We need a pneumatic three-jaw parallel gripper, the kind that centres a round part as it grips it. It's for integrators who hang one on a robot wrist to load lathes. This is the 50 mm bore size, with 6 mm of stroke a jaw. It has to carry a 2 kg part by friction, and it must grip from outside or inside: at 5 bar, 187 N a jaw closing and 204 N opening, measured 30 mm above the jaw face. Supply is 1 to 6 bar, up to 60 cycles a minute, with coolant mist and the odd chip about. Keep it under 600 g without fingers, no more than 65 mm deep from the mounting plate, and inside a 95 mm circle with the jaws open.

Customers already own plates and fingers, so these sizes are fixed. The plate has a 52 mm spigot 2 mm high, a 4 mm dowel and three screws on a 62 mm circle, the screws midway between the jaws. Some people fit M6 from behind, others M5 from the front, and we want both. Fingers sit on a 10 h9 wide jaw with two M5 screws 14 mm apart along the radius, centred 23 mm from the axis when closed, and a 4 mm cross key 2 mm deep. Position switches are the round 4 mm type, and the air fittings are M5.

Plan on 2,000 a year at a factory cost of about 90 euros. We're an ordinary pneumatics firm: machining and assembly in house, with outside suppliers for castings, forgings, mouldings, sintered parts, profiles, sheet work, heat treatment and finishing.

**Design reasoning**

**What the air has to deliver**

A 50 mm piston at 0.5 MPa pushes with 982 N. With a 14 mm stem it pulls with 905 N. The brief wants 3 × 187 = 561 N closing, so I can lose a good part of the force, but not all of the margin. Structure and seals must take 0.6 MPa, where the piston gives 1,178 N out and 1,086 N in, and the jaws up to 224 N closing and 245 N opening.

For the payload, 3 × 187 × 0.15 = 84 N of friction against 19.6 N of weight is a factor of 4.3.

The piston's motion has to be turned through a right angle, equally for three jaws and in both directions. Three bell cranks could do it. With equal 12 mm arms each would swing 29° for 6 mm, so its ends would slide in slots and touch on a line. It would also cost three cranks, three pins and three cross bores. I take a wedge cam instead: one hub on the stem with three inclined T-slots, and a T-shaped hook on each jaw. The slot's floor pushes the jaw out and its two lips pull it in. That is one extra piece, with contact on flat faces, which helps towards the 90 euros.

**Choosing the ramp**

I put the ramps at 40° to the axis. They must give 6.2 mm, because the hooks' play takes 0.2, so the piston moves 6.2 / tan 40° = 7.39 mm. Closing, I allow 40 N for the seals, which leaves (905 − 40) / 3 = 288 N along the axis for each jaw. With friction of 0.15 (8.5°) the ramp gives 288 / tan 48.5° = 255 N inward. The cam also pulls the jaw down on its guide, and this nearly balances the tipping moment of the finger, so only about 80 N is left on the guide's upper lips. Guide friction is 0.15 × (288 + 2 × 80) = 67 N, and 188 N reaches the part. The same sum gives about 210 N opening.

At 50° the ramp would give 288 / tan 58.5° = 176 N before any guide friction, which is too little. At 30° the force is ample, but the stroke grows to 10.7 mm. The cylinder and the cam's pocket would each be 3.3 mm longer, adding weight for force that nobody asked for.

**One body, worked from both ends**

A separate cylinder and jaw head would be easier to machine, but they need a joint, a seal and screws on a circle that already holds the mounting holes, the pockets and the switches. I make one body, 70 mm across and 52 long. The cylinder is bored from the rear, the cam's pocket and the jaw slots are cut from the front, and a 9.15 mm wall divides them. The wall holds the rod seal and a bought PTFE-lined bush, 14 × 16 × 5. With friction, the line of a ramp's force crosses the axis between about z = 29 and 34, at the bush, so the bush takes most of any uneven jaw load and the piston's rim little.

The switches need undercut grooves. Milling four in each body would be 8,000 a year, so I buy 6061-T6 as an extrusion that carries them, then saw, turn and mill it. A casting would still need its bore, slots and seats machined, and would risk leaks through pores. Hard anodising, 25 µm, gives the bore and jaw slots their running surface. This saves liners and steel guide strips.

The jaws are 16MnCr5, case hardened and ground where they guide. Each has a neck 10 wide and a foot 18 wide and 9 thick, with 0.03 mm of play. The foot bears over about 18 mm open or closed, because the grease relief in the slot's floor starts only at radius 23 and the hook can bear further in. The play lets a fingertip rock by 0.03 × 47 / 18 = 0.08 mm. The cam is the same steel, milled to size before hardening. Only the stem's seat is ground. I leave 0.15 mm of play between hooks and slots so that they still fit after the quench.

**The millimetre round the mounting threads**

The 62 circle with M6 threads, around a 52 recess, settles the rear end. Outside each thread the wall is 35 − 31 − 3 = 1.0 mm. A 74 mm body would add 2 mm there, but also about 60 g, which uses up the mass limit. One 5.1 mm hole serves both customers: it clears M5 from the front and is tapped M6 for 12 mm at the rear.

The rear cap needs a retainer in the same place. An ordinary circlip's deeper groove would eat into the wall beside the threads. A flat-wire SB 52 snap ring needs only a 53.5 mm groove and leaves 31 − 3 − 26.75 = 1.25 mm. The cap's load is 0.6 × π/4 × 52² = 1,274 N, about 12 MPa on the groove's flank.

**Piston, air and switches**

Piston and stem are turned in one piece from 6061-T6 and hard anodised. A flanged M6 × 30 bolt passes through from the rear into the cam. At 6 N m its preload is 6,000 / (0.19 × 6) = 5.3 kN, nearly five times the 1,086 N pull. The hooks keep the cam from turning. Low pads on both piston faces leave a gap for air at the stops, which are the cap and the dividing wall. Four stock nitrile O-rings seal the piston, stem, cap and bolt.

Both M5 ports have flat seats for the fittings' gaskets. The opening port enters just in front of the cap, where the bore is 0.8 mm wider so that the piston's seal passes the drilling unharmed. The closing port sits in the dividing wall and reaches the rod side through a second drilling. At 100 mm/s the piston takes 196 cm³/s, which is 40 m/s through a 2.5 mm drilling.

A split ring of bonded neodymium in the piston's rim works the switches. Nothing in the gripper is wired. The switch cables leave along the grooves, and the hoses go through the check valve from the box to the customer's valve.

**Jaws that the cam draws in**

Bush and rod seal go in first. The three jaws slide in from outside and stay 9.5 mm out, where the narrow noses of their hooks stand under the mouths of the cam's slots. The cam goes straight down from the front and draws the jaws in over its last 11 mm. A 1.5 mm stainless cover with three M3 screws makes them captive. Piston, bolt, cap and snap ring follow from the rear. For service the order reverses. A pick lifts the ring out, and a screw in the cap's blind M4 draws the cap.

**Against the brief**

- Bore 50 mm: met.
- Stroke 6 mm: met at nominal sizes. The hooks' play takes 0.15 / cos 40° = 0.2 mm at each reversal, so ramps that gave 6.0 would move a loose jaw only 5.8. They give 6.2, which leaves 6.0 and nothing over, so the tolerances of the piston's travel have to lie on the plus side. This takes 0.24 mm more piston travel, which I find in the cap, 4.76 mm thick. The cam's top is low enough to keep a gap of 0.35 mm under the cover.
- Grip 187 and 204 N: to be tested. I calculate 188 and about 210 N with 5 bar at the gripper's ports, with almost no margin closing. Each 0.1 bar that the check valve's spring holds back takes about 4 N a jaw, which would leave 184 N closing, a miss. So the ramps have to go to about 38°, which gives 288 / tan 46.5° = 273 N inward for 0.55 mm more piston travel. The cylinder and the cam's pocket each have to grow by that much, and the test has to include the valve. If the grease fails and friction rises to 0.24, I estimate 144 and 157 N, so the manual needs a greasing interval, taken from the wear test.
- Payload 2 kg: at 5 bar the static factor is 4.3, to be tested with the grip. Missed at 1 bar, where about 31 N a jaw gives only 14 N of friction against 19.6 N. A pressure switch for each hose comes in the box, and the manual has it stop the robot from lifting below a pressure that the grip test has to set. Does the buyer need the full 2 kg at 1 bar?
- 1 to 6 bar: to be tested. At 1 bar the pull is 181 N, which leaves 141 N after the seals. At 6 bar I estimate up to 120 MPa in the roots of the jaw slots, half of yield. But it pulses with every grip, and hard anodising lowers the fatigue strength, so the roots' life has to be worked out before release. If it's short, they need more than their 0.8 mm radius.
- 60 cycles a minute: met for speed, at 0.07 s a stroke. Wear is to be tested.
- Coolant and chips: to be tested. The jaws have no wipers, which keeps them cheap and short, and when open they leave 7.7 mm gaps in the cover, over the cam. If chips jam either, wipers and a shield over the gaps have to be added.
- Mass under 600 g: met, about 540 g (body 298, jaws 126, the rest about 118).
- Depth 65 mm: met, 55. Circle 95 mm: met, 84 over the corners of the feet with the jaws open, without air fittings.
- Plate, fingers and M5 fittings: met, except that M5 mounting screws have only 0.1 mm of clearance in their 5.1 mm holes, which is to be tested on customers' plates. Switches: they fit; the field at the grooves is to be tested.
- 90 euros: not costed, and the check valve and pressure switches in the box add to it. The whole box still has to be priced. The extruded grooves, uncovered aluminium guides, stock seals and laser-cut cover serve it.

Some weak spots remain. Grip is lost with the air, and the part can fall on someone. So a double piloted check valve comes in the box, with a hand vent for service. It goes in the hoses, close to the gripper, and traps the air; the pressure switches sit between it and the gripper. How long it holds has to be tested. That test, the switches' setting and the life of the slots' roots hold up the gripper's release. The walls beside the mounting threads are thin, so the manual needs a tightening torque that is proven not to bulge them. If one jaw alone stalls the piston on a fixed, off-centre part, the bush takes 1,178 / tan 40° = 1,404 N, or 20 MPa of the 140 it bears, but that jaw's slot carries three times its share, about 360 MPa, and yields locally. This must not be the daily cycle: either the slot's lips get thicker, or the manual demands a compliant mount at the wrist. The snap ring's sizes need checking against the supplier's sheet.

design.py (build123d, millimetres) builds the pieces and their assembly, and ends with product, the parts list, where each made piece names the folder of its shop programs. Its other words: bodies: what moves as one, the first standing still; joins: how the copies of a body hold; joints: a tree, each at 0 in the pose drawn; stops: copies that meet at the end of a range; couples: gears, screws, belts and cables; order: each copy with the way it comes from, and how far; show: about six seconds of the product at work; stands: false if it is held, hung or bolted down; mounted: what a wall, door or bench holds; part_of: the larger machine; yearly: how many are made in a year; spec: the ratings, loads, sizes and flows of such a product; aside: pushed off its place meanwhile; drives: what moves each axis; tools: tool points with their payload.

FILE: design.py
"""Three-jaw pneumatic centric gripper, 50 mm bore, 6 mm stroke a jaw.

Every made piece has z along the gripper's axis, measured from the rear face, with the jaws closed.
"""

import math

from build123d import *


# Fits
RUN = 0.03  # running play of the stem in its bush, and of each jaw in the slot that it is matched to
COAT_UM = 25  # undyed hard anodising, half of which grows outward
COAT = COAT_UM / 1000  # what it takes from a slot or bore
LEAD = 0.5  # lead-in chamfers
BREAK = 0.3  # broken edges

# Body
BODY_D = 70
BODY_L = 52
RIM_W, RIM_ANGLE = 4, 30  # front chamfer
RIM_H = RIM_W * math.tan(math.radians(RIM_ANGLE))
BODY_R = BODY_D / 2
WAYS = 3  # jaws, mounting holes and cover screws
JAW_ANGLES = (300, 180, 60)
MOUNT_ANGLES = (0, 120, 240)

# Sensor grooves for round 4 mm switches
GROOVE_SPREAD = 20
GROOVE_ANGLES = [a + side * GROOVE_SPREAD for a in MOUNT_ANGLES[1:] for side in (-1, 1)]
GROOVE_D = 4.2
GROOVE_AT = 31.2
GROOVE_MOUTH = 3.4
CHANNEL_AT = 33.6
CHANNEL_W = 6.2  # its sides flare at 45 degrees

# Mounting: M5 screws from the front or M6 from the rear
MOUNT_PCD = 62
MOUNT_HOLE = 5.1
MOUNT_THREAD, MOUNT_THREAD_L = 6, 12
POCKET_W = 9.5
POCKET_AT = 31.25  # centre of its round end
POCKET_Z, POCKET_BLEND = 40, 0.5
DOWEL_D, DOWEL_L, DOWEL_ANGLE = 4.04, 4, 180  # 4 H9 once coated, for an ISO 2338 pin

# Wedge
JAW_STROKE = 6
RAMP = 40  # degrees from the axis
SLOPE = math.tan(math.radians(RAMP))
JAW_TRAVEL = 6.2  # what the ramps give; the hooks' play takes 0.2 of it at each reversal
STROKE = JAW_TRAVEL / SLOPE

# Cylinder
BORE = 50
SEAT_D = 52  # 52 H9 locating recess and seat of the cap
CLIP_Z, CLIP_T = 2.5, 1.5  # flat-wire snap ring SB 52, for a bore of 52
CLIP_GROOVE_D, CLIP_GROOVE_W = 53.5, 1.6  # SB 52; its shallow groove keeps clear of the mounting threads
CLIP_B, CLIP_GAP, CLIP_SLANT = 2.3, 13, 1.8  # SB 52
CAP_D, CAP_T = 51.9, 4.76
CAP_Z = CLIP_Z + CLIP_T
SEAT_Z = CAP_Z + CAP_T + 0.1  # the shoulder leaves room to seat the circlip
SEAL_LEAD_W, SEAL_LEAD_L = 0.4, 1.1  # 20 degree lead-in for the piston's and the stem's seal
CAP_LEAD_W, CAP_LEAD_L = 0.5, 1.4  # 20 degree lead-in behind the circlip groove, which opens wider than the cap's seal
REAR_LEAD_L = 0.9  # the same width at 30 degrees, which leaves the locating recess its land
HUB_D, HUB_Z = 20, 2.2  # the cap's hub stands inside the circlip, clear of the user's spigot
PULLER_THREAD, PULLER_THREAD_L, PULLER_DRILL, PULLER_DRILL_L = 4, 3.5, 3.3, 4.6  # blind M4 to draw the cap out by
PISTON_D, PISTON_T, PISTON_BREAK = 49.9, 8.4, 0.2
PISTON_Z = CAP_Z + CAP_T
PAD_D, PAD_H = 20, 0.3  # stop pads, which keep an air gap on both faces
STEM_D = 14  # f7 once coated
STEM_HOLE = 14.3  # the lands beside the rod seal never touch the stem
PILOT_L = 2.5  # the stem's end stands in a ground 14 H7 bore of the cam
RUN_OUT_D, RUN_OUT_L, RUN_OUT_R = 14.5, 1.1, 0.4  # room for the wheel at the bottom of that bore
WALL_Z = PISTON_Z + PISTON_T + STROKE
FLOOR_Z = 33.7  # front of the dividing wall

# Stem bush, ISO 3547 in a 16 H7 seat. The force of a ramp crosses the axis here, so the bush carries the wedge's side load and the piston's rim next to none
BUSH_D, BUSH_L, BUSH_Z = 16, 5, 28.6
BUSH_LEAD_W, BUSH_LEAD_L, BUSH_BREAK, BUSH_JOINT = 0.2, 0.6, 0.2, 0.2
BUSH_ANGLE = 30  # its joint lies off every jaw's line of force

# Metric O-rings of 70 Shore A (bore, cord) and their grooves (diameter, width, z of the middle)
PISTON_SEAL, PISTON_GROOVE = (45, 2.65), (45.4, 3.2, 14.46)
ROD_SEAL, ROD_GROOVE = (14, 1.8), (17, 2.4, 26.6)
CAP_SEAL, CAP_GROOVE = (48.7, 1.8), (49.1, 2.4, 6.76)
BOLT_SEAL, BOLT_RECESS_D, BOLT_RECESS_H = (6, 1.5), 10, 1.2
MAGNET_D, MAGNET_T, MAGNET_SPLIT = 49, 2, 1
MAGNET_GROOVE = (43, 2.2, 10.96)

# Piston bolt, ISO 7380-2 M6 x 30, tightened to 6 N m; its flange bears on the piston outside the seal
BOLT_D, BOLT_L, BOLT_HEAD_D, BOLT_HEAD_H = 6, 30, 10, 3.3
BOLT_FLANGE_D, BOLT_FLANGE_T, BOLT_KEY, BOLT_KEY_L = 13.6, 1.2, 4, 2.1
BOLT_HOLE, BOLT_CBORE_D, BOLT_CBORE_H = 6.4, 14.5, 3.84
BOLT_Z = PISTON_Z + BOLT_CBORE_H

# Ports, M5 x 0.8 with a flat seat for a fitting of 8 across flats: (angle, z)
CLOSE_PORT = (-19, 28.5)
OPEN_PORT = (19, 10)
PORT_SEAT_D, PORT_SEAT_H = 10, 1.5
PORT_THREAD, PORT_THREAD_L, PORT_DRILL, PORT_DRILL_L = 5, 5.5, 4.2, 6.7  # depths
DUCT_D, DUCT_AT, DUCT_PAST = 2.5, 22.5, 1.5  # air drillings
ENTRY_Z = 11.5  # the cylinder is wider up to here, so that the piston's seal goes in clear of the rear drilling

# Jaws
JAW_IN, JAW_OUT = 11, 35
JAW_Z, JAW_TOP = 38, 55
NECK_W = 10  # 10 h9 for the finger
FOOT_W, FOOT_T = 18, 9
JAW_BREAK = 0.5
FOOT_LEAD = 0.8  # lead-in of the foot's top
NECK_ROOT, LIP_BREAK = 0.6, 0.7
JAW_MID = (JAW_IN + JAW_OUT) / 2
FINGER_PITCH, FINGER_THREAD, FINGER_SINK = 14, 5, 0.1
FINGER_THREAD_L, FINGER_DRILL, FINGER_DRILL_L = 10, 4.2, 11.5
KEY_W, KEY_H = 4, 2  # 4 H9 cross slot for the finger
PIN_HOLE_D, PIN_HOLE_L = 2, 4  # depth
SLOT_W, SLOT_ROOT = 19, 0.8
SLOT_END = 13  # centre of the T-slot's round end
FLARE_AT = math.sqrt(BODY_R**2 - (NECK_W / 2) ** 2) - BREAK  # the slot's flanks flare from here
RELIEF_H = 0.5
RELIEF_END = 28  # centre of its round end; further in, the floor carries the hook, so that a jaw's bearing keeps its length when open

# Cam and hooks; a ramp is named by its radius at the cam's top
CAM_Z, CAM_TOP = 34, 42.76
CAM_D, LOBE_W, LOBE_CORNER, LOBE_ROOT = 32, 15, 3, 3.5
CAM_BASE_D, CAM_LEAD = 22, 20  # outside this flat the rear face is a cone of so many degrees, which blunts the slots' mouths
CAM_ROOM = 0.3
HOOK_T, LIP_T = 3.2, 3  # square to the ramp
HOOK_PLAY = 0.15  # hooks and slots are milled to size, and this play outlasts their hardening
HOOK_W, WEB_W = 9.5, 4
HOOK_SLOT_W, WEB_SLOT_W = 10, 5
HOOK_ROOT, HOOK_BREAK = 0.5, 0.4
HOOK_TIP, HOOK_TOP = 3.5, 48  # the hook ends in a narrow nose that finds its slot
ACROSS = 1 / math.cos(math.radians(RAMP))
PUSH_RAMP = 4.7
PULL_RAMP = PUSH_RAMP + HOOK_T * ACROSS
HOOK_RAMP = PULL_RAMP - HOOK_PLAY * ACROSS
BACK_RAMP = PULL_RAMP + LIP_T * ACROSS

# Cover and its ISO 7046 M3 x 8 screws
COVER_D = 35
COVER_T = 1.5
COVER_Z = BODY_L - COVER_T
RECESS_D, RECESS_BREAK = 35.4, 0.1
NOTCH_W, NOTCH_AT, NOTCH_R = 10.6, 9.5, 1
SCREW_PCD = 25
SCREW_D, SCREW_HEAD_D, SCREW_SINK_D = 3, 5.5, 6.3
SCREW_L, SCREW_HOLE = 8, 4.2
SCREW_THREAD_L, SCREW_DRILL, SCREW_DRILL_L = 7.5, 2.5, 9
CROSS_L, CROSS_W, CROSS_H = 3.2, 0.6, 1.8

# Blank type label
LABEL_Z, LABEL_W, LABEL_T, LABEL_ANGLE = 1, 10, 0.1, 180
LABEL_L = 37  # far end
LABEL_ARC = math.degrees(LABEL_L / BODY_R)

ON_BASE = (Align.CENTER, Align.CENTER, Align.MIN)
HANGING = (Align.CENTER, Align.CENTER, Align.MAX)
FROM_LEFT = (Align.MIN, Align.CENTER)


def ramp(radius, z):
    """The point (radius, z) on the ramp that has this radius at the cam's top."""
    return radius + (CAM_TOP - z) * SLOPE, z


def ramp_height(radius, x):
    """The z at which that ramp reaches the radius x."""
    return CAM_TOP - (x - radius) / SLOPE


def turned(angles, x=0, z=0):
    return [Rot(0, 0, a) * Pos(x, 0, z) for a in angles]


def groove_points(groove, land_d):
    """A seal groove's corners in a turned profile, from the rear forward."""
    d, width, z = groove
    return [(land_d / 2, z - width / 2), (d / 2, z - width / 2), (d / 2, z + width / 2), (land_d / 2, z + width / 2)]


def drilled(d, depth, thread=0, thread_l=0, sink=0):
    """What a 118 degree drill takes out below z = 0, with its thread or its countersink."""
    point = d / 2 / math.tan(math.radians(59))
    mouth = max(thread, d) / 2
    with BuildPart() as hole:
        with BuildSketch(Plane.XZ):
            top = [(mouth + sink, 0), (mouth, -sink)] if sink else [(mouth, 0)]
            step = [(mouth, -thread_l), (d / 2, -thread_l)] if thread else []
            Polygon((0, -depth - point), (d / 2, -depth), *reversed(top + step), (0, 0), align=None)
        revolve(axis=Axis.Z)
    return hole.part


def body_section(diameter):
    """The extruded section: a disc with four sensor grooves."""
    flare = 3
    with BuildSketch() as section:
        Circle(diameter / 2)
        with Locations(*turned(GROOVE_ANGLES, GROOVE_AT)):
            Circle(GROOVE_D / 2, mode=Mode.SUBTRACT)
            Rectangle(GROOVE_D, GROOVE_MOUTH, align=FROM_LEFT, mode=Mode.SUBTRACT)
        with Locations(*turned(GROOVE_ANGLES, CHANNEL_AT)):
            half = CHANNEL_W / 2
            Polygon((0, -half), (flare, -half - flare), (flare, half + flare), (0, half), align=None, mode=Mode.SUBTRACT)
    return section.sketch


def cam_outline(room=0):
    """Three lobes, between which the body keeps metal for the cover's screws."""
    with BuildSketch() as outline:
        with Locations(*turned(JAW_ANGLES)):
            Rectangle(CAM_D, LOBE_W + 2 * room, align=FROM_LEFT)
        Circle(CAM_D / 2 + room, mode=Mode.INTERSECT)
        fillet([v for v in outline.vertices() if math.hypot(v.X, v.Y) < LOBE_W], LOBE_ROOT - room)
        fillet([v for v in outline.vertices() if math.hypot(v.X, v.Y) > LOBE_W], LOBE_CORNER + room)
    return outline.sketch


def bore_profile():
    """Recess, circlip groove, cap seat, cylinder, rod seal groove and the bush's seat, from the rear forward."""
    seat, bore, hole, bush = (SEAT_D + COAT) / 2, (BORE + COAT) / 2, STEM_HOLE / 2, (BUSH_D + COAT) / 2
    clip_end = CLIP_Z + CLIP_GROOVE_W
    return [
        (seat + CAP_LEAD_W, 0), (seat, REAR_LEAD_L), (seat, CLIP_Z), (CLIP_GROOVE_D / 2, CLIP_Z), (CLIP_GROOVE_D / 2, clip_end),
        (seat + CAP_LEAD_W, clip_end), (seat, clip_end + CAP_LEAD_L), (seat, SEAT_Z),
        (bore + SEAL_LEAD_W, SEAT_Z), (bore + SEAL_LEAD_W, ENTRY_Z), (bore, ENTRY_Z + SEAL_LEAD_L), (bore, WALL_Z),
        (hole + BREAK, WALL_Z), (hole, WALL_Z + BREAK), *groove_points(ROD_GROOVE, STEM_HOLE), (hole, BUSH_Z),
        (bush, BUSH_Z), (bush, FLOOR_Z - BUSH_LEAD_L), (bush + BUSH_LEAD_W, FLOOR_Z),
    ]


def rounded_slot(end, width, z, height, root):
    """What a cutter with rounded corners takes out above z, from the round end at x = end outward."""
    with BuildPart() as slot:
        with BuildSketch(Plane.XY.offset(z)):
            with Locations((end + BODY_R / 2, 0)):
                SlotCenterToCenter(BODY_R, width)
        extrude(amount=height)
        fillet(slot.edges().filter_by(Plane.XY), root)
    return slot.part


def port_plane(port):
    """On the port's seat, looking outward."""
    angle, z = port
    out = Vector(1, 0, 0).rotate(Axis.Z, angle)
    return Plane(out * (BODY_R - PORT_SEAT_H) + Vector(0, 0, z), x_dir=(0, 0, 1), z_dir=out)


def make_body():
    """Cylinder at the rear, cam pocket and three T-slots at the front."""
    with BuildPart() as body:
        extrude(body_section(BODY_D + 1), amount=BODY_L)
        with BuildSketch(Plane.XZ):  # turned outside and inside
            Polygon(
                (BODY_R - LEAD, 0), (BODY_R, LEAD), (BODY_R, BODY_L - RIM_H), (BODY_R - RIM_W, BODY_L),
                (RECESS_D / 2 + RECESS_BREAK, BODY_L), (RECESS_D / 2, BODY_L - RECESS_BREAK), (RECESS_D / 2, COVER_Z),
                ((BUSH_D + COAT) / 2 + BUSH_LEAD_W, COVER_Z), *reversed(bore_profile()), align=None)
        revolve(axis=Axis.Z, mode=Mode.INTERSECT)
        grooves = [place.position for place in turned(GROOVE_ANGLES, GROOVE_AT, BODY_L)]
        chamfer([e for e in body.edges() if e.length < 2 * GROOVE_D and any((e @ 0.5 - g).length < CHANNEL_W for g in grooves)], BREAK)  # groove ends

        with Locations(*turned(MOUNT_ANGLES)):  # pockets for the mounting screws' heads
            add(rounded_slot(POCKET_AT, POCKET_W, POCKET_Z, BODY_L, POCKET_BLEND), mode=Mode.SUBTRACT)
        chamfer(body.edges(Select.NEW), BREAK)

        with BuildSketch(Plane.XY.offset(FLOOR_Z)):  # cam pocket, with a lead-in
            add(cam_outline(CAM_ROOM))
        extrude(amount=BODY_L, mode=Mode.SUBTRACT)
        chamfer(body.edges(Select.NEW).group_by(Axis.Z)[-1], LEAD)
        with BuildSketch(Plane.XY.offset(JAW_Z)):  # jaw slots
            with Locations(*turned(JAW_ANGLES, JAW_IN)):
                Rectangle(BODY_R, NECK_W + COAT, align=FROM_LEFT)
        extrude(amount=BODY_L, mode=Mode.SUBTRACT)
        with BuildSketch(Plane.XY.offset(JAW_Z - RELIEF_H)):  # grease reliefs and the slots' flared mouths
            with Locations(*turned(JAW_ANGLES, RELIEF_END + BODY_R / 2)):
                SlotCenterToCenter(BODY_R, NECK_W + COAT)
            with Locations(*turned(JAW_ANGLES, FLARE_AT)):
                half = (NECK_W + COAT) / 2
                Polygon((0, -half), (half, -2 * half), (half, 2 * half), (0, half), align=None)
        extrude(amount=BODY_L, mode=Mode.SUBTRACT)
        with Locations(*turned(JAW_ANGLES)):  # undercuts for the feet
            add(rounded_slot(SLOT_END, SLOT_W, JAW_Z - COAT / 2, FOOT_T + COAT, SLOT_ROOT), mode=Mode.SUBTRACT)
        for place in turned(JAW_ANGLES, JAW_IN, JAW_Z + FOOT_T + COAT / 2):  # the lips clear the roots of the jaws' necks
            with BuildSketch(Plane(place * Location(Plane.YZ))):
                Trapezoid(NECK_W + COAT + 2 * LIP_BREAK, 2 * LIP_BREAK, 45, align=(Align.CENTER, Align.MIN))
            extrude(amount=BODY_R, mode=Mode.SUBTRACT)

        with Locations(*turned(MOUNT_ANGLES, MOUNT_PCD / 2, POCKET_Z)):
            add(drilled(MOUNT_HOLE, BODY_L, sink=BREAK), mode=Mode.SUBTRACT)
        with Locations(*turned(MOUNT_ANGLES, MOUNT_PCD / 2)):
            Cylinder(MOUNT_THREAD / 2, MOUNT_THREAD_L, align=ON_BASE, mode=Mode.SUBTRACT)
        with Locations(*turned([DOWEL_ANGLE], MOUNT_PCD / 2)):
            add(drilled(DOWEL_D, DOWEL_L + LEAD, sink=BREAK), rotation=(180, 0, 0), mode=Mode.SUBTRACT)
        with Locations(*turned(MOUNT_ANGLES, SCREW_PCD / 2, COVER_Z)):
            add(drilled(SCREW_DRILL, SCREW_DRILL_L, SCREW_D, SCREW_THREAD_L, BREAK), mode=Mode.SUBTRACT)

        with Locations(port_plane(CLOSE_PORT), port_plane(OPEN_PORT)):
            Cylinder(PORT_SEAT_D / 2, 2 * PORT_SEAT_H, align=ON_BASE, mode=Mode.SUBTRACT)
            add(drilled(PORT_DRILL, PORT_DRILL_L, PORT_THREAD, PORT_THREAD_L), mode=Mode.SUBTRACT)
            add(drilled(DUCT_D, BODY_R - PORT_SEAT_H - DUCT_AT + DUCT_PAST), mode=Mode.SUBTRACT)
        with Locations(*turned([CLOSE_PORT[0]], DUCT_AT, WALL_Z)):  # from the rod side into the closing port
            add(drilled(DUCT_D, CLOSE_PORT[1] - WALL_Z + DUCT_PAST), rotation=(180, 0, 0), mode=Mode.SUBTRACT)
    return body.part


def hook_outline():
    """The hook's head from the side: nose, pushing ramp, sole, broken toe and pulling ramp."""
    toe_x, toe_z = ramp(HOOK_RAMP, JAW_Z + LEAD)
    return [
        (HOOK_TIP, HOOK_TOP), (HOOK_TIP, ramp_height(PUSH_RAMP, HOOK_TIP)), ramp(PUSH_RAMP, JAW_Z),
        (toe_x - LEAD, JAW_Z), (toe_x, toe_z), ramp(HOOK_RAMP, HOOK_TOP)]


def hook_groove():
    """Room for one of the cam's lips, on the -y side of the hook's web."""
    past = 2
    toe_x, toe_z = hook_outline()[-2]
    with BuildPart() as groove:
        with BuildSketch(Plane.XZ.offset(WEB_W / 2)):
            Polygon(
                ramp(HOOK_RAMP, HOOK_TOP + past), (toe_x, toe_z), (toe_x - past, toe_z - past), ramp(BACK_RAMP, toe_z - past),
                (JAW_IN, ramp_height(BACK_RAMP, JAW_IN)), (JAW_IN, HOOK_TOP + past), align=None)
        extrude(amount=FOOT_W)
        fillet(groove.faces().sort_by(Axis.Y)[-1].edges(), HOOK_ROOT)
    return groove.part


def make_jaw():
    """Its x is the radius. The hook is a T on the ramp, cut out by a groove in each side."""
    neck, foot_top = NECK_W - RUN, JAW_Z + FOOT_T - RUN
    with BuildPart() as jaw:
        with BuildSketch(Plane.YZ.offset(JAW_IN)) as section:
            with Locations((0, JAW_Z)):
                Rectangle(FOOT_W, foot_top - JAW_Z, align=(Align.CENTER, Align.MIN))
                Rectangle(neck, JAW_TOP - JAW_Z, align=(Align.CENTER, Align.MIN))
            chamfer([v for v in section.sketch_local.vertices() if abs(v.X) > neck / 2 + BREAK or v.Y > BODY_L], JAW_BREAK)
            fillet([v for v in section.sketch_local.vertices() if abs(v.X) < NECK_W / 2 and v.Y < BODY_L], NECK_ROOT)
        extrude(amount=JAW_OUT - JAW_IN)
        chamfer(jaw.faces().sort_by(Axis.X)[-1].edges(), BREAK)
        with BuildSketch(Plane.XZ):  # room for the cam's lips, and the broken edges of the ends
            Polygon((JAW_IN, JAW_Z), ramp(BACK_RAMP, JAW_Z), (JAW_IN, ramp_height(BACK_RAMP, JAW_IN)), align=None)
            with Locations((JAW_IN, JAW_TOP), (JAW_OUT, JAW_TOP)):
                RegularPolygon(JAW_BREAK, 4)
            with Locations((JAW_MID, JAW_TOP)):  # cross slot
                Rectangle(KEY_W, 2 * KEY_H)
                with GridLocations(KEY_W, 0, 2, 1):
                    RegularPolygon(BREAK, 4)
        extrude(amount=FOOT_W, both=True, mode=Mode.SUBTRACT)

        with BuildSketch(Plane.XZ):  # hook
            Polygon(*hook_outline()[:3], ramp(BACK_RAMP, JAW_Z), (JAW_IN, ramp_height(BACK_RAMP, JAW_IN)), (JAW_IN, HOOK_TOP), align=None)
        extrude(amount=HOOK_W / 2, both=True)
        groove = hook_groove()
        add([groove, groove.mirror(Plane.XZ)], mode=Mode.SUBTRACT)
        chamfer([e for f in jaw.faces().filter_by(Plane.XZ) if math.isclose(abs(f.center().Y), HOOK_W / 2) for e in f.edges()], HOOK_BREAK)

        for side in (-1, 1):  # neck and foot find the T-slot by these lead-ins
            with BuildSketch(Plane.XY.offset(foot_top)):
                with Locations((JAW_IN, side * (neck / 2 + NECK_ROOT))):
                    RegularPolygon(BREAK + NECK_ROOT, 4)
            extrude(amount=JAW_TOP, mode=Mode.SUBTRACT)
            with BuildSketch(Plane.XZ.offset(side * neck / 2)):
                with Locations((JAW_IN, foot_top + NECK_ROOT)):
                    RegularPolygon(FOOT_LEAD + NECK_ROOT, 4)
            extrude(amount=side * FOOT_W, mode=Mode.SUBTRACT)

        with Locations((JAW_MID, 0, JAW_TOP)):
            with GridLocations(FINGER_PITCH, 0, 2, 1):
                add(drilled(FINGER_DRILL, FINGER_DRILL_L, FINGER_THREAD, FINGER_THREAD_L, FINGER_SINK), mode=Mode.SUBTRACT)
        with Locations((JAW_MID, 0, JAW_TOP - KEY_H)):
            add(drilled(PIN_HOLE_D, PIN_HOLE_L), mode=Mode.SUBTRACT)
    return jaw.part


def cam_profile():
    """The turned outside, from the rear forward; the front cone clears the jaws."""
    back, rise = BACK_RAMP - CAM_ROOM, (CAM_D - CAM_BASE_D) / 2 * math.tan(math.radians(CAM_LEAD))
    return [(CAM_BASE_D / 2, CAM_Z), (CAM_D / 2, CAM_Z + rise), (CAM_D / 2, ramp_height(back, CAM_D / 2)), (back, CAM_TOP)]


def cam_bore(stock=0):
    """The seat of the stem, from its mouth to the corner of its run-out."""
    bore, end = STEM_D / 2 - stock, CAM_Z + PILOT_L
    return [
        (STEM_D / 2 + BREAK, CAM_Z), (bore, CAM_Z + BREAK + stock), (bore, end - RUN_OUT_L - 2 * stock),
        (RUN_OUT_D / 2, end - RUN_OUT_L / 2), (RUN_OUT_D / 2, end)]


def ramp_plane(angle):
    """Across a T-slot at the cam's top: x sideways, y out of the slot's floor, z up the ramp."""
    up = Vector(-SLOPE, 0, 1).rotate(Axis.Z, angle)
    return Plane(Vector(PUSH_RAMP, 0, CAM_TOP).rotate(Axis.Z, angle), x_dir=Vector(0, -1, 0).rotate(Axis.Z, angle), z_dir=up)


def make_cam():
    """The floor of each T-slot pushes a jaw open, and its two lips pull it shut."""
    with BuildPart() as cam:
        with BuildSketch(Plane.XZ) as section:
            Polygon(*cam_profile(), (BOLT_D / 2, CAM_TOP), (BOLT_D / 2, CAM_Z + PILOT_L), *reversed(cam_bore()), align=None)
            fillet(section.sketch_local.vertices().sort_by_distance(cam_bore()[-1])[0], RUN_OUT_R)
        revolve(axis=Axis.Z)
        extrude(cam_outline(), amount=BODY_L, mode=Mode.INTERSECT)
        for angle in JAW_ANGLES:
            with BuildSketch(ramp_plane(angle)):
                RectangleRounded(HOOK_SLOT_W, HOOK_T, HOOK_ROOT, align=(Align.CENTER, Align.MIN))
                Rectangle(WEB_SLOT_W, CAM_D, align=(Align.CENTER, Align.MIN))
            extrude(amount=CAM_D, both=True, mode=Mode.SUBTRACT)
    return cam.part


def piston_front():
    """The turned outline from the rim over the stop pad to the stem's end, whose lead-in lies inside the cam."""
    pad, end = PISTON_Z + PISTON_T, CAM_Z + PILOT_L
    rim, stem = PISTON_D / 2, (STEM_D - RUN - COAT) / 2
    return [
        (rim, pad - PAD_H - PISTON_BREAK), (rim - PISTON_BREAK, pad - PAD_H), (PAD_D / 2 + PAD_H, pad - PAD_H), (PAD_D / 2, pad),
        (stem, pad), (stem, end - SEAL_LEAD_L), (stem - SEAL_LEAD_W, end),
    ]


def make_piston():
    """One piece with its stem; the bolt passes through it from the rear into the cam."""
    rim, rear = PISTON_D / 2, PISTON_Z + PAD_H
    with BuildPart() as piston:
        with BuildSketch(Plane.XZ):
            Polygon(
                (0, PISTON_Z), (PAD_D / 2, PISTON_Z), (PAD_D / 2 + PAD_H, rear), (rim - PISTON_BREAK, rear), (rim, rear + PISTON_BREAK),
                *groove_points(MAGNET_GROOVE, PISTON_D), *groove_points(PISTON_GROOVE, PISTON_D),
                *piston_front(), (0, CAM_Z + PILOT_L), align=None)
        revolve(axis=Axis.Z)
        with Locations((0, 0, PISTON_Z)):
            Cylinder(BOLT_HOLE / 2, BODY_L, align=ON_BASE, mode=Mode.SUBTRACT)
            Cylinder(BOLT_CBORE_D / 2, BOLT_CBORE_H, align=ON_BASE, mode=Mode.SUBTRACT)
            Cylinder(BOLT_RECESS_D / 2, BOLT_CBORE_H + BOLT_RECESS_H, align=ON_BASE, mode=Mode.SUBTRACT)
            Cone(BOLT_CBORE_D / 2 + LEAD, BOLT_CBORE_D / 2, LEAD, align=ON_BASE, mode=Mode.SUBTRACT)
    return piston.part


def cap_rear():
    """The turned outline from the hub's face outward to the rim."""
    hub, rim = HUB_D / 2, CAP_D / 2
    return [(hub - BREAK, HUB_Z), (hub, HUB_Z + BREAK), (hub, CAP_Z - BREAK), (hub + BREAK, CAP_Z), (rim - BREAK, CAP_Z), (rim, CAP_Z + BREAK)]


def make_rear_cap():
    rim, front = CAP_D / 2, CAP_Z + CAP_T
    with BuildPart() as cap:
        with BuildSketch(Plane.XZ):
            Polygon((0, HUB_Z), *cap_rear(), *groove_points(CAP_GROOVE, CAP_D), (rim, front - BREAK), (rim - BREAK, front), (0, front), align=None)
        revolve(axis=Axis.Z)
        with Locations((0, 0, HUB_Z)):
            add(drilled(PULLER_DRILL, PULLER_DRILL_L, PULLER_THREAD, PULLER_THREAD_L), rotation=(180, 0, 0), mode=Mode.SUBTRACT)
    return cap.part


def make_stem_bush():
    """Rolled from steel strip and lined with bronze and PTFE; sold oversize, it takes its size from the seat."""
    inner, outer = STEM_D / 2, (BUSH_D + COAT) / 2
    with BuildPart() as bush:
        with BuildSketch(Plane.XZ):
            Polygon(
                (inner, BUSH_BREAK), (inner + BUSH_BREAK, 0), (outer - BUSH_LEAD_W, 0), (outer, BUSH_LEAD_L), (outer, BUSH_L - BUSH_LEAD_L),
                (outer - BUSH_LEAD_W, BUSH_L), (inner + BUSH_BREAK, BUSH_L), (inner, BUSH_L - BUSH_BREAK), align=None)
        revolve(axis=Axis.Z)
        with BuildSketch():
            Rectangle(BUSH_D, BUSH_JOINT, align=FROM_LEFT)
        extrude(amount=BUSH_L, mode=Mode.SUBTRACT)
    return bush.part


def cover_outline():
    with BuildSketch() as outline:
        Circle(COVER_D / 2)
        with Locations(*turned(JAW_ANGLES, NOTCH_AT)):
            RectangleRounded(COVER_D, NOTCH_W, NOTCH_R, align=FROM_LEFT, mode=Mode.SUBTRACT)
    return outline.sketch


def make_cover():
    with BuildPart() as cover:
        with BuildSketch(Plane.XY.offset(COVER_Z)):
            add(cover_outline())
        extrude(amount=COVER_T)
        with Locations(*turned(MOUNT_ANGLES, SCREW_PCD / 2, BODY_L)):
            CounterSinkHole(SCREW_HOLE / 2, SCREW_SINK_D / 2, counter_sink_angle=90)
    return cover.part


def make_cover_screw():
    """ISO 7046 with its cross recess; the head's top is at z = 0."""
    with BuildPart() as screw:
        with BuildSketch(Plane.XZ):
            Polygon(
                (0, -SCREW_L), (SCREW_D / 2 - BREAK, -SCREW_L), (SCREW_D / 2, BREAK - SCREW_L), (SCREW_D / 2, (SCREW_D - SCREW_SINK_D) / 2),
                (SCREW_HEAD_D / 2, (SCREW_HEAD_D - SCREW_SINK_D) / 2), (SCREW_HEAD_D / 2, 0), (0, 0), align=None)
        revolve(axis=Axis.Z)
        for plane in (Plane.XZ, Plane.YZ):
            with BuildSketch(plane):
                Polygon((-CROSS_W, -CROSS_H), (CROSS_W, -CROSS_H), (CROSS_L / 2, 0), (-CROSS_L / 2, 0), align=None)
            extrude(amount=CROSS_W / 2, both=True, mode=Mode.SUBTRACT)
        Cone(CROSS_W / 2, 1.5 * CROSS_W, CROSS_H, align=HANGING, mode=Mode.SUBTRACT)
    return screw.part


def make_piston_bolt():
    """A button head on a plain flange, whose underside is at z = 0."""
    shank, flange = BOLT_D / 2, BOLT_FLANGE_D / 2
    with BuildPart() as bolt:
        with BuildSketch(Plane.XZ):
            with BuildLine():
                crown, foot = (shank, BOLT_HEAD_H), (BOLT_HEAD_D / 2, BOLT_FLANGE_T)
                Polyline(crown, (0, BOLT_HEAD_H), (0, -BOLT_L), (shank - LEAD, -BOLT_L), (shank, LEAD - BOLT_L), (shank, 0), (flange, 0), (flange, BOLT_FLANGE_T), foot)
                RadiusArc(crown, foot, BOLT_D)
            make_face()
        revolve(axis=Axis.Z)
        with BuildSketch(Plane.XY.offset(BOLT_HEAD_H)):
            RegularPolygon(BOLT_KEY / 2, 6, major_radius=False)
        extrude(amount=-BOLT_KEY_L, mode=Mode.SUBTRACT)
    return bolt.part


def make_o_ring(bore, cord):
    with BuildPart() as ring:
        Torus((bore + cord) / 2, cord / 2)
    return ring.part


def make_magnet():
    """Split, so that it bends open over the piston's rim."""
    with BuildPart() as magnet:
        with BuildSketch():
            Circle(MAGNET_D / 2)
            Circle(MAGNET_GROOVE[0] / 2, mode=Mode.SUBTRACT)
            Rectangle(MAGNET_D, MAGNET_SPLIT, align=FROM_LEFT, mode=Mode.SUBTRACT)
        extrude(amount=MAGNET_T / 2, both=True)
    return magnet.part


def make_circlip():
    """A flat-wire ring as it sits, sprung into its groove."""
    outer = CLIP_GROOVE_D / 2
    with BuildPart() as ring:
        with BuildSketch() as flat:
            Circle(outer)
            Circle(outer - CLIP_B, mode=Mode.SUBTRACT)
            Rectangle(CLIP_GAP, 2 * outer, align=(Align.CENTER, Align.MAX), mode=Mode.SUBTRACT)
            chamfer(flat.vertices().group_by(Axis.Y)[0], CLIP_SLANT)  # a pick gets behind these ends to lift the ring out
        extrude(amount=CLIP_T)
    return ring.part


def make_label():
    with BuildPart() as label:
        with BuildSketch(Plane.XZ):
            with Locations((BODY_R, LABEL_Z)):
                Rectangle(LABEL_T, LABEL_W, align=Align.MIN)
        revolve(axis=Axis.Z, revolution_arc=LABEL_ARC)
    return label.part


ROLL = 240
LYING = Pos(0, 0, BODY_R) * Location(Plane.YZ) * Rot(0, 0, ROLL)


def spot(radius, angle, z):
    """A point of the gripper in the product's frame."""
    return [round(v, 4) for v in (LYING * turned([angle], radius, z)[0]).position]


def outward(angle):
    return [round(a - b, 4) for a, b in zip(spot(1, angle, 0), spot(0, angle, 0))]


if __name__ == "__main__":
    jaw, cover_screw = make_jaw(), make_cover_screw()
    assembly = Compound(children=[
        LYING * make_body(),  # Body-1
        *[LYING * place * jaw for place in turned(JAW_ANGLES)],  # Jaw
        LYING * make_cam(),  # Cam-1
        LYING * make_piston(),  # Piston-1
        LYING * Pos(0, 0, BUSH_Z) * Rot(0, 0, BUSH_ANGLE) * make_stem_bush(),  # Stem bush-1
        LYING * make_rear_cap(),  # Rear cap-1
        LYING * make_cover(),  # Cover-1
        *[LYING * place * Rot(0, 0, -ROLL - a) * cover_screw for a, place in zip(MOUNT_ANGLES, turned(MOUNT_ANGLES, SCREW_PCD / 2, BODY_L))],  # Cover screw
        LYING * Pos(0, 0, BOLT_Z) * Rot(180, 0, 0) * make_piston_bolt(),  # Piston bolt-1
        LYING * Pos(0, 0, BOLT_Z + BOLT_RECESS_H / 2) * make_o_ring(*BOLT_SEAL),  # Bolt seal-1
        LYING * Pos(0, 0, PISTON_GROOVE[2]) * make_o_ring(*PISTON_SEAL),  # Piston seal-1
        LYING * Pos(0, 0, ROD_GROOVE[2]) * make_o_ring(*ROD_SEAL),  # Rod seal-1
        LYING * Pos(0, 0, CAP_GROOVE[2]) * make_o_ring(*CAP_SEAL),  # Cap seal-1
        LYING * Pos(0, 0, MAGNET_GROOVE[2]) * make_magnet(),  # Magnet-1
        LYING * Pos(0, 0, CLIP_Z) * make_circlip(),  # Circlip-1
        LYING * Rot(0, 0, LABEL_ANGLE - LABEL_ARC / 2) * make_label(),  # Label-1
    ])

FRONT, REAR = [1, 0, 0], [-1, 0, 0]
JAWS = [(f"jaw {k}", f"Jaw-{k}", angle) for k, angle in enumerate(JAW_ANGLES, 1)]
RATED_BAR, PEAK_BAR = 5, 6
GRIP_OPENING, GRIP_CLOSING, FINGER_L = 204, 187, 30  # newtons a jaw at the rated pressure, this far above the jaw
PUSH_AREA = math.pi / 4 * BORE**2
PULL_AREA = math.pi / 4 * (BORE**2 - STEM_D**2)
JAW_DRAWN_OUT = 9.5  # here, or 1 mm to either side, the hooks' noses stand under the mouths of the cam's slots


def o_ring(size):
    return {"bought": "ORING {}x{}".format(*size), "material": "rubber NBR", "finish": "black rubber"}


product = {
    "name": "Three-jaw pneumatic gripper, 50 mm bore",
    "yearly": 2000,
    "pieces": {
        "Body": {"folder": "body", "material": "aluminium 6061-T6", "finish": "anodised aluminium"},
        "Jaw": {"folder": "jaw", "material": "case-hardening steel 16MnCr5", "finish": "ground steel"},
        "Cam": {"folder": "cam", "material": "case-hardening steel 16MnCr5", "finish": "steel"},
        "Piston": {"folder": "piston", "material": "aluminium 6061-T6", "finish": "anodised aluminium"},
        "Rear cap": {"folder": "rear_cap", "material": "aluminium 6061-T6", "finish": "anodised aluminium"},
        "Cover": {"folder": "cover", "material": "stainless steel 304", "finish": "stainless steel"},
        "Cover screw": {
            "bought": "countersunk screw with cross recess ISO 7046 M3 x 8, nickel plated, with a thread-locking patch", "material": "steel", "finish": "nickel", "grams": 0.5,
            "threads": [{"male": True, "d": SCREW_D, "pitch": 0.5, "from": [0, 0, (SCREW_D - SCREW_SINK_D) / 2], "to": [0, 0, -SCREW_L]}]},
        "Piston bolt": {
            "bought": f"flanged button head socket screw ISO 7380-2 M{BOLT_D} x {BOLT_L}, with a thread-locking patch",
            "material": "stainless steel 304", "finish": "stainless steel", "grams": 7.5,
            "threads": [{"male": True, "d": BOLT_D, "pitch": 1, "from": [0, 0, 0], "to": [0, 0, -BOLT_L]}]},
        "Stem bush": {
            "bought": f"wrapped composite bush {STEM_D} x {BUSH_D} x {BUSH_L}",
            "material": "mild steel strip with sintered bronze and PTFE lining", "finish": "tin-plated steel", "grams": 1.8},
        "Bolt seal": o_ring(BOLT_SEAL),
        "Piston seal": o_ring(PISTON_SEAL),
        "Rod seal": o_ring(ROD_SEAL),
        "Cap seal": o_ring(CAP_SEAL),
        "Magnet": {"bought": "rubber-bonded neodymium magnet ring 49 x 43 x 2, 0.55 T, split, magnetised along its axis", "material": "rubber NBR", "finish": "dark grey rubber", "grams": 4.5},
        "Circlip": {"bought": "flat-wire bore circlip (snap ring) SB 52, 2.3 x 1.5, groove 53.5 x 1.6", "material": "spring steel", "finish": "blackened spring steel", "grams": 4},
        "Label": {"bought": f"self-adhesive polyester label {LABEL_L} x {LABEL_W}, blank", "material": "PET", "finish": "aluminium", "grams": 0.05},
    },
    "bodies": {
        "housing": ["Body-1"],
        "piston": ["Piston-1", "Cam-1", "Piston bolt-1", "Bolt seal-1", "Piston seal-1", "Magnet-1"],
        **{name: [copy] for name, copy, _ in JAWS},
    },
    # The circlip has no lead-in: a tapered sleeve closes it and lets it spring into its groove
    "joins": [["Circlip-1", "Body-1", "snap"], ["Stem bush-1", "Body-1", "press"], ["Label-1", "Body-1", "glue"]],
    "joints": [
        {"name": "piston", "type": "slide", "on": "housing", "moves": "piston", "at": spot(0, 0, BUSH_Z + BUSH_L / 2), "axis": FRONT, "range": [0, STROKE]},
        *[{"name": name, "type": "slide", "on": "housing", "moves": name, "at": spot(JAW_MID, angle, JAW_Z + FOOT_T / 2), "axis": outward(angle), "range": [0, JAW_TRAVEL]}
          for name, _, angle in JAWS],
    ],
    "stops": [
        {"joint": "piston", "at": 0, "between": ["Piston-1", "Rear cap-1"]},
        {"joint": "piston", "at": STROKE, "between": ["Piston-1", "Body-1"]},
    ],
    "couples": [{"follows": name, "drive": "piston", "ratio": SLOPE, "between": [copy, "Cam-1"]} for name, copy, _ in JAWS],
    # Supply: air of 1 to 6 bar from the user's 5/2 valve, through the check valve and past the pressure switches that come in the box;
    # the rear port opens the jaws, the front port closes them. Nothing in the gripper is electric.
    # The ratings are those of closing, before friction; opening is 8% stronger
    "drives": [{"joint": "piston", "by": ["Body-1", "Piston-1"], "rated": round(PULL_AREA * RATED_BAR / 10), "peak": round(PULL_AREA * PEAK_BAR / 10), "speed": 100, "brake": False}],
    "tools": [{"on": "Jaw-3", "at": spot(0, 0, JAW_TOP + FINGER_L), "payload_kg": 2}],
    "order": [
        {"put": ["Body-1"]},
        {"put": ["Stem bush-1"], "from": FRONT, "travel": 30},
        {"put": ["Rod seal-1"], "from": REAR, "travel": 35},
        *[{"put": [copy], "from": outward(angle), "travel": 35} for _, copy, angle in JAWS],
        # The loose jaws are left drawn out. The cam goes straight down over their hooks and draws them in; the cover then keeps all four captive.
        {"put": ["Cam-1"], "from": FRONT, "travel": 30, "aside": {copy: [JAW_DRAWN_OUT * v for v in outward(angle)] for _, copy, angle in JAWS}},
        {"put": ["Cover-1"], "from": FRONT, "travel": 10},
        {"put": [f"Cover screw-{k + 1}" for k in range(WAYS)], "from": FRONT, "travel": 15},
        {"group": "piston", "steps": [
            {"put": ["Piston-1"]},
            {"put": ["Magnet-1"], "from": REAR, "travel": 10},
            {"put": ["Piston seal-1"], "from": FRONT, "travel": 20},
            {"put": ["Bolt seal-1"], "from": REAR, "travel": 10}]},
        {"put": ["@piston"], "from": REAR, "travel": 40},
        {"put": ["Piston bolt-1"], "from": REAR, "travel": 45},
        {"group": "cap", "steps": [{"put": ["Rear cap-1"]}, {"put": ["Cap seal-1"], "from": FRONT, "travel": 10}]},
        {"put": ["@cap"], "from": REAR, "travel": 15},
        {"put": ["Circlip-1"], "from": REAR, "travel": 10},
        {"put": ["Label-1"], "from": outward(LABEL_ANGLE), "travel": 10},
    ],
    "show": [
        {"move": {"piston": STROKE}, "seconds": 1.2},
        {"move": {"piston": 0}, "seconds": 1.2},
        {"move": {"piston": STROKE}, "seconds": 0.6},
        {"move": {"piston": 0}, "seconds": 0.6},
        {"move": {"piston": STROKE}, "seconds": 1.2},
        {"move": {"piston": 0}, "seconds": 1.2},
    ],
    "stands": False,
    "mounted": ["Body-1"],
    "part_of": "robot arm",
    "spec": {
        "grams": 540,
        "size": [JAW_TOP, BODY_D, BODY_D],
        "mates": [["Body-1", f"PCD {MOUNT_PCD}"], ["Body-1", "M6"], ["Body-1", "M5"], ["Jaw-1", "M5"]],
        "work": [{"drive": "piston", "by": "fluid", "out": "jaw 1", "travel": JAW_STROKE, "newtons": WAYS * grip, "rated": round(area * RATED_BAR / 10)}
                 for grip, area in ((GRIP_OPENING, PUSH_AREA), (GRIP_CLOSING, PULL_AREA))],
        "loads": [
            {"in": "Body-1", "bar": PEAK_BAR},
            *[{"on": copy, "newtons": grip * PEAK_BAR / RATED_BAR, "way": outward(angle + turn), "at": spot(JAW_MID, angle, JAW_TOP + FINGER_L)}
              for grip, turn in ((GRIP_OPENING, 180), (GRIP_CLOSING, 0)) for _, copy, angle in JAWS]],
        "flows": [
            {"of": "air", "bar": PEAK_BAR, "in": spot(BODY_R - PORT_SEAT_H - 1, *OPEN_PORT), "out": spot(PAD_D, 180, PISTON_Z + 2), "open": {"piston": STROKE}, "bore": 2},
            {"of": "air", "bar": PEAK_BAR, "in": spot(BODY_R - PORT_SEAT_H - 1, *CLOSE_PORT), "out": spot(PAD_D, 180, WALL_Z - 2), "open": {"piston": 0}, "bore": 2}],
    },
}
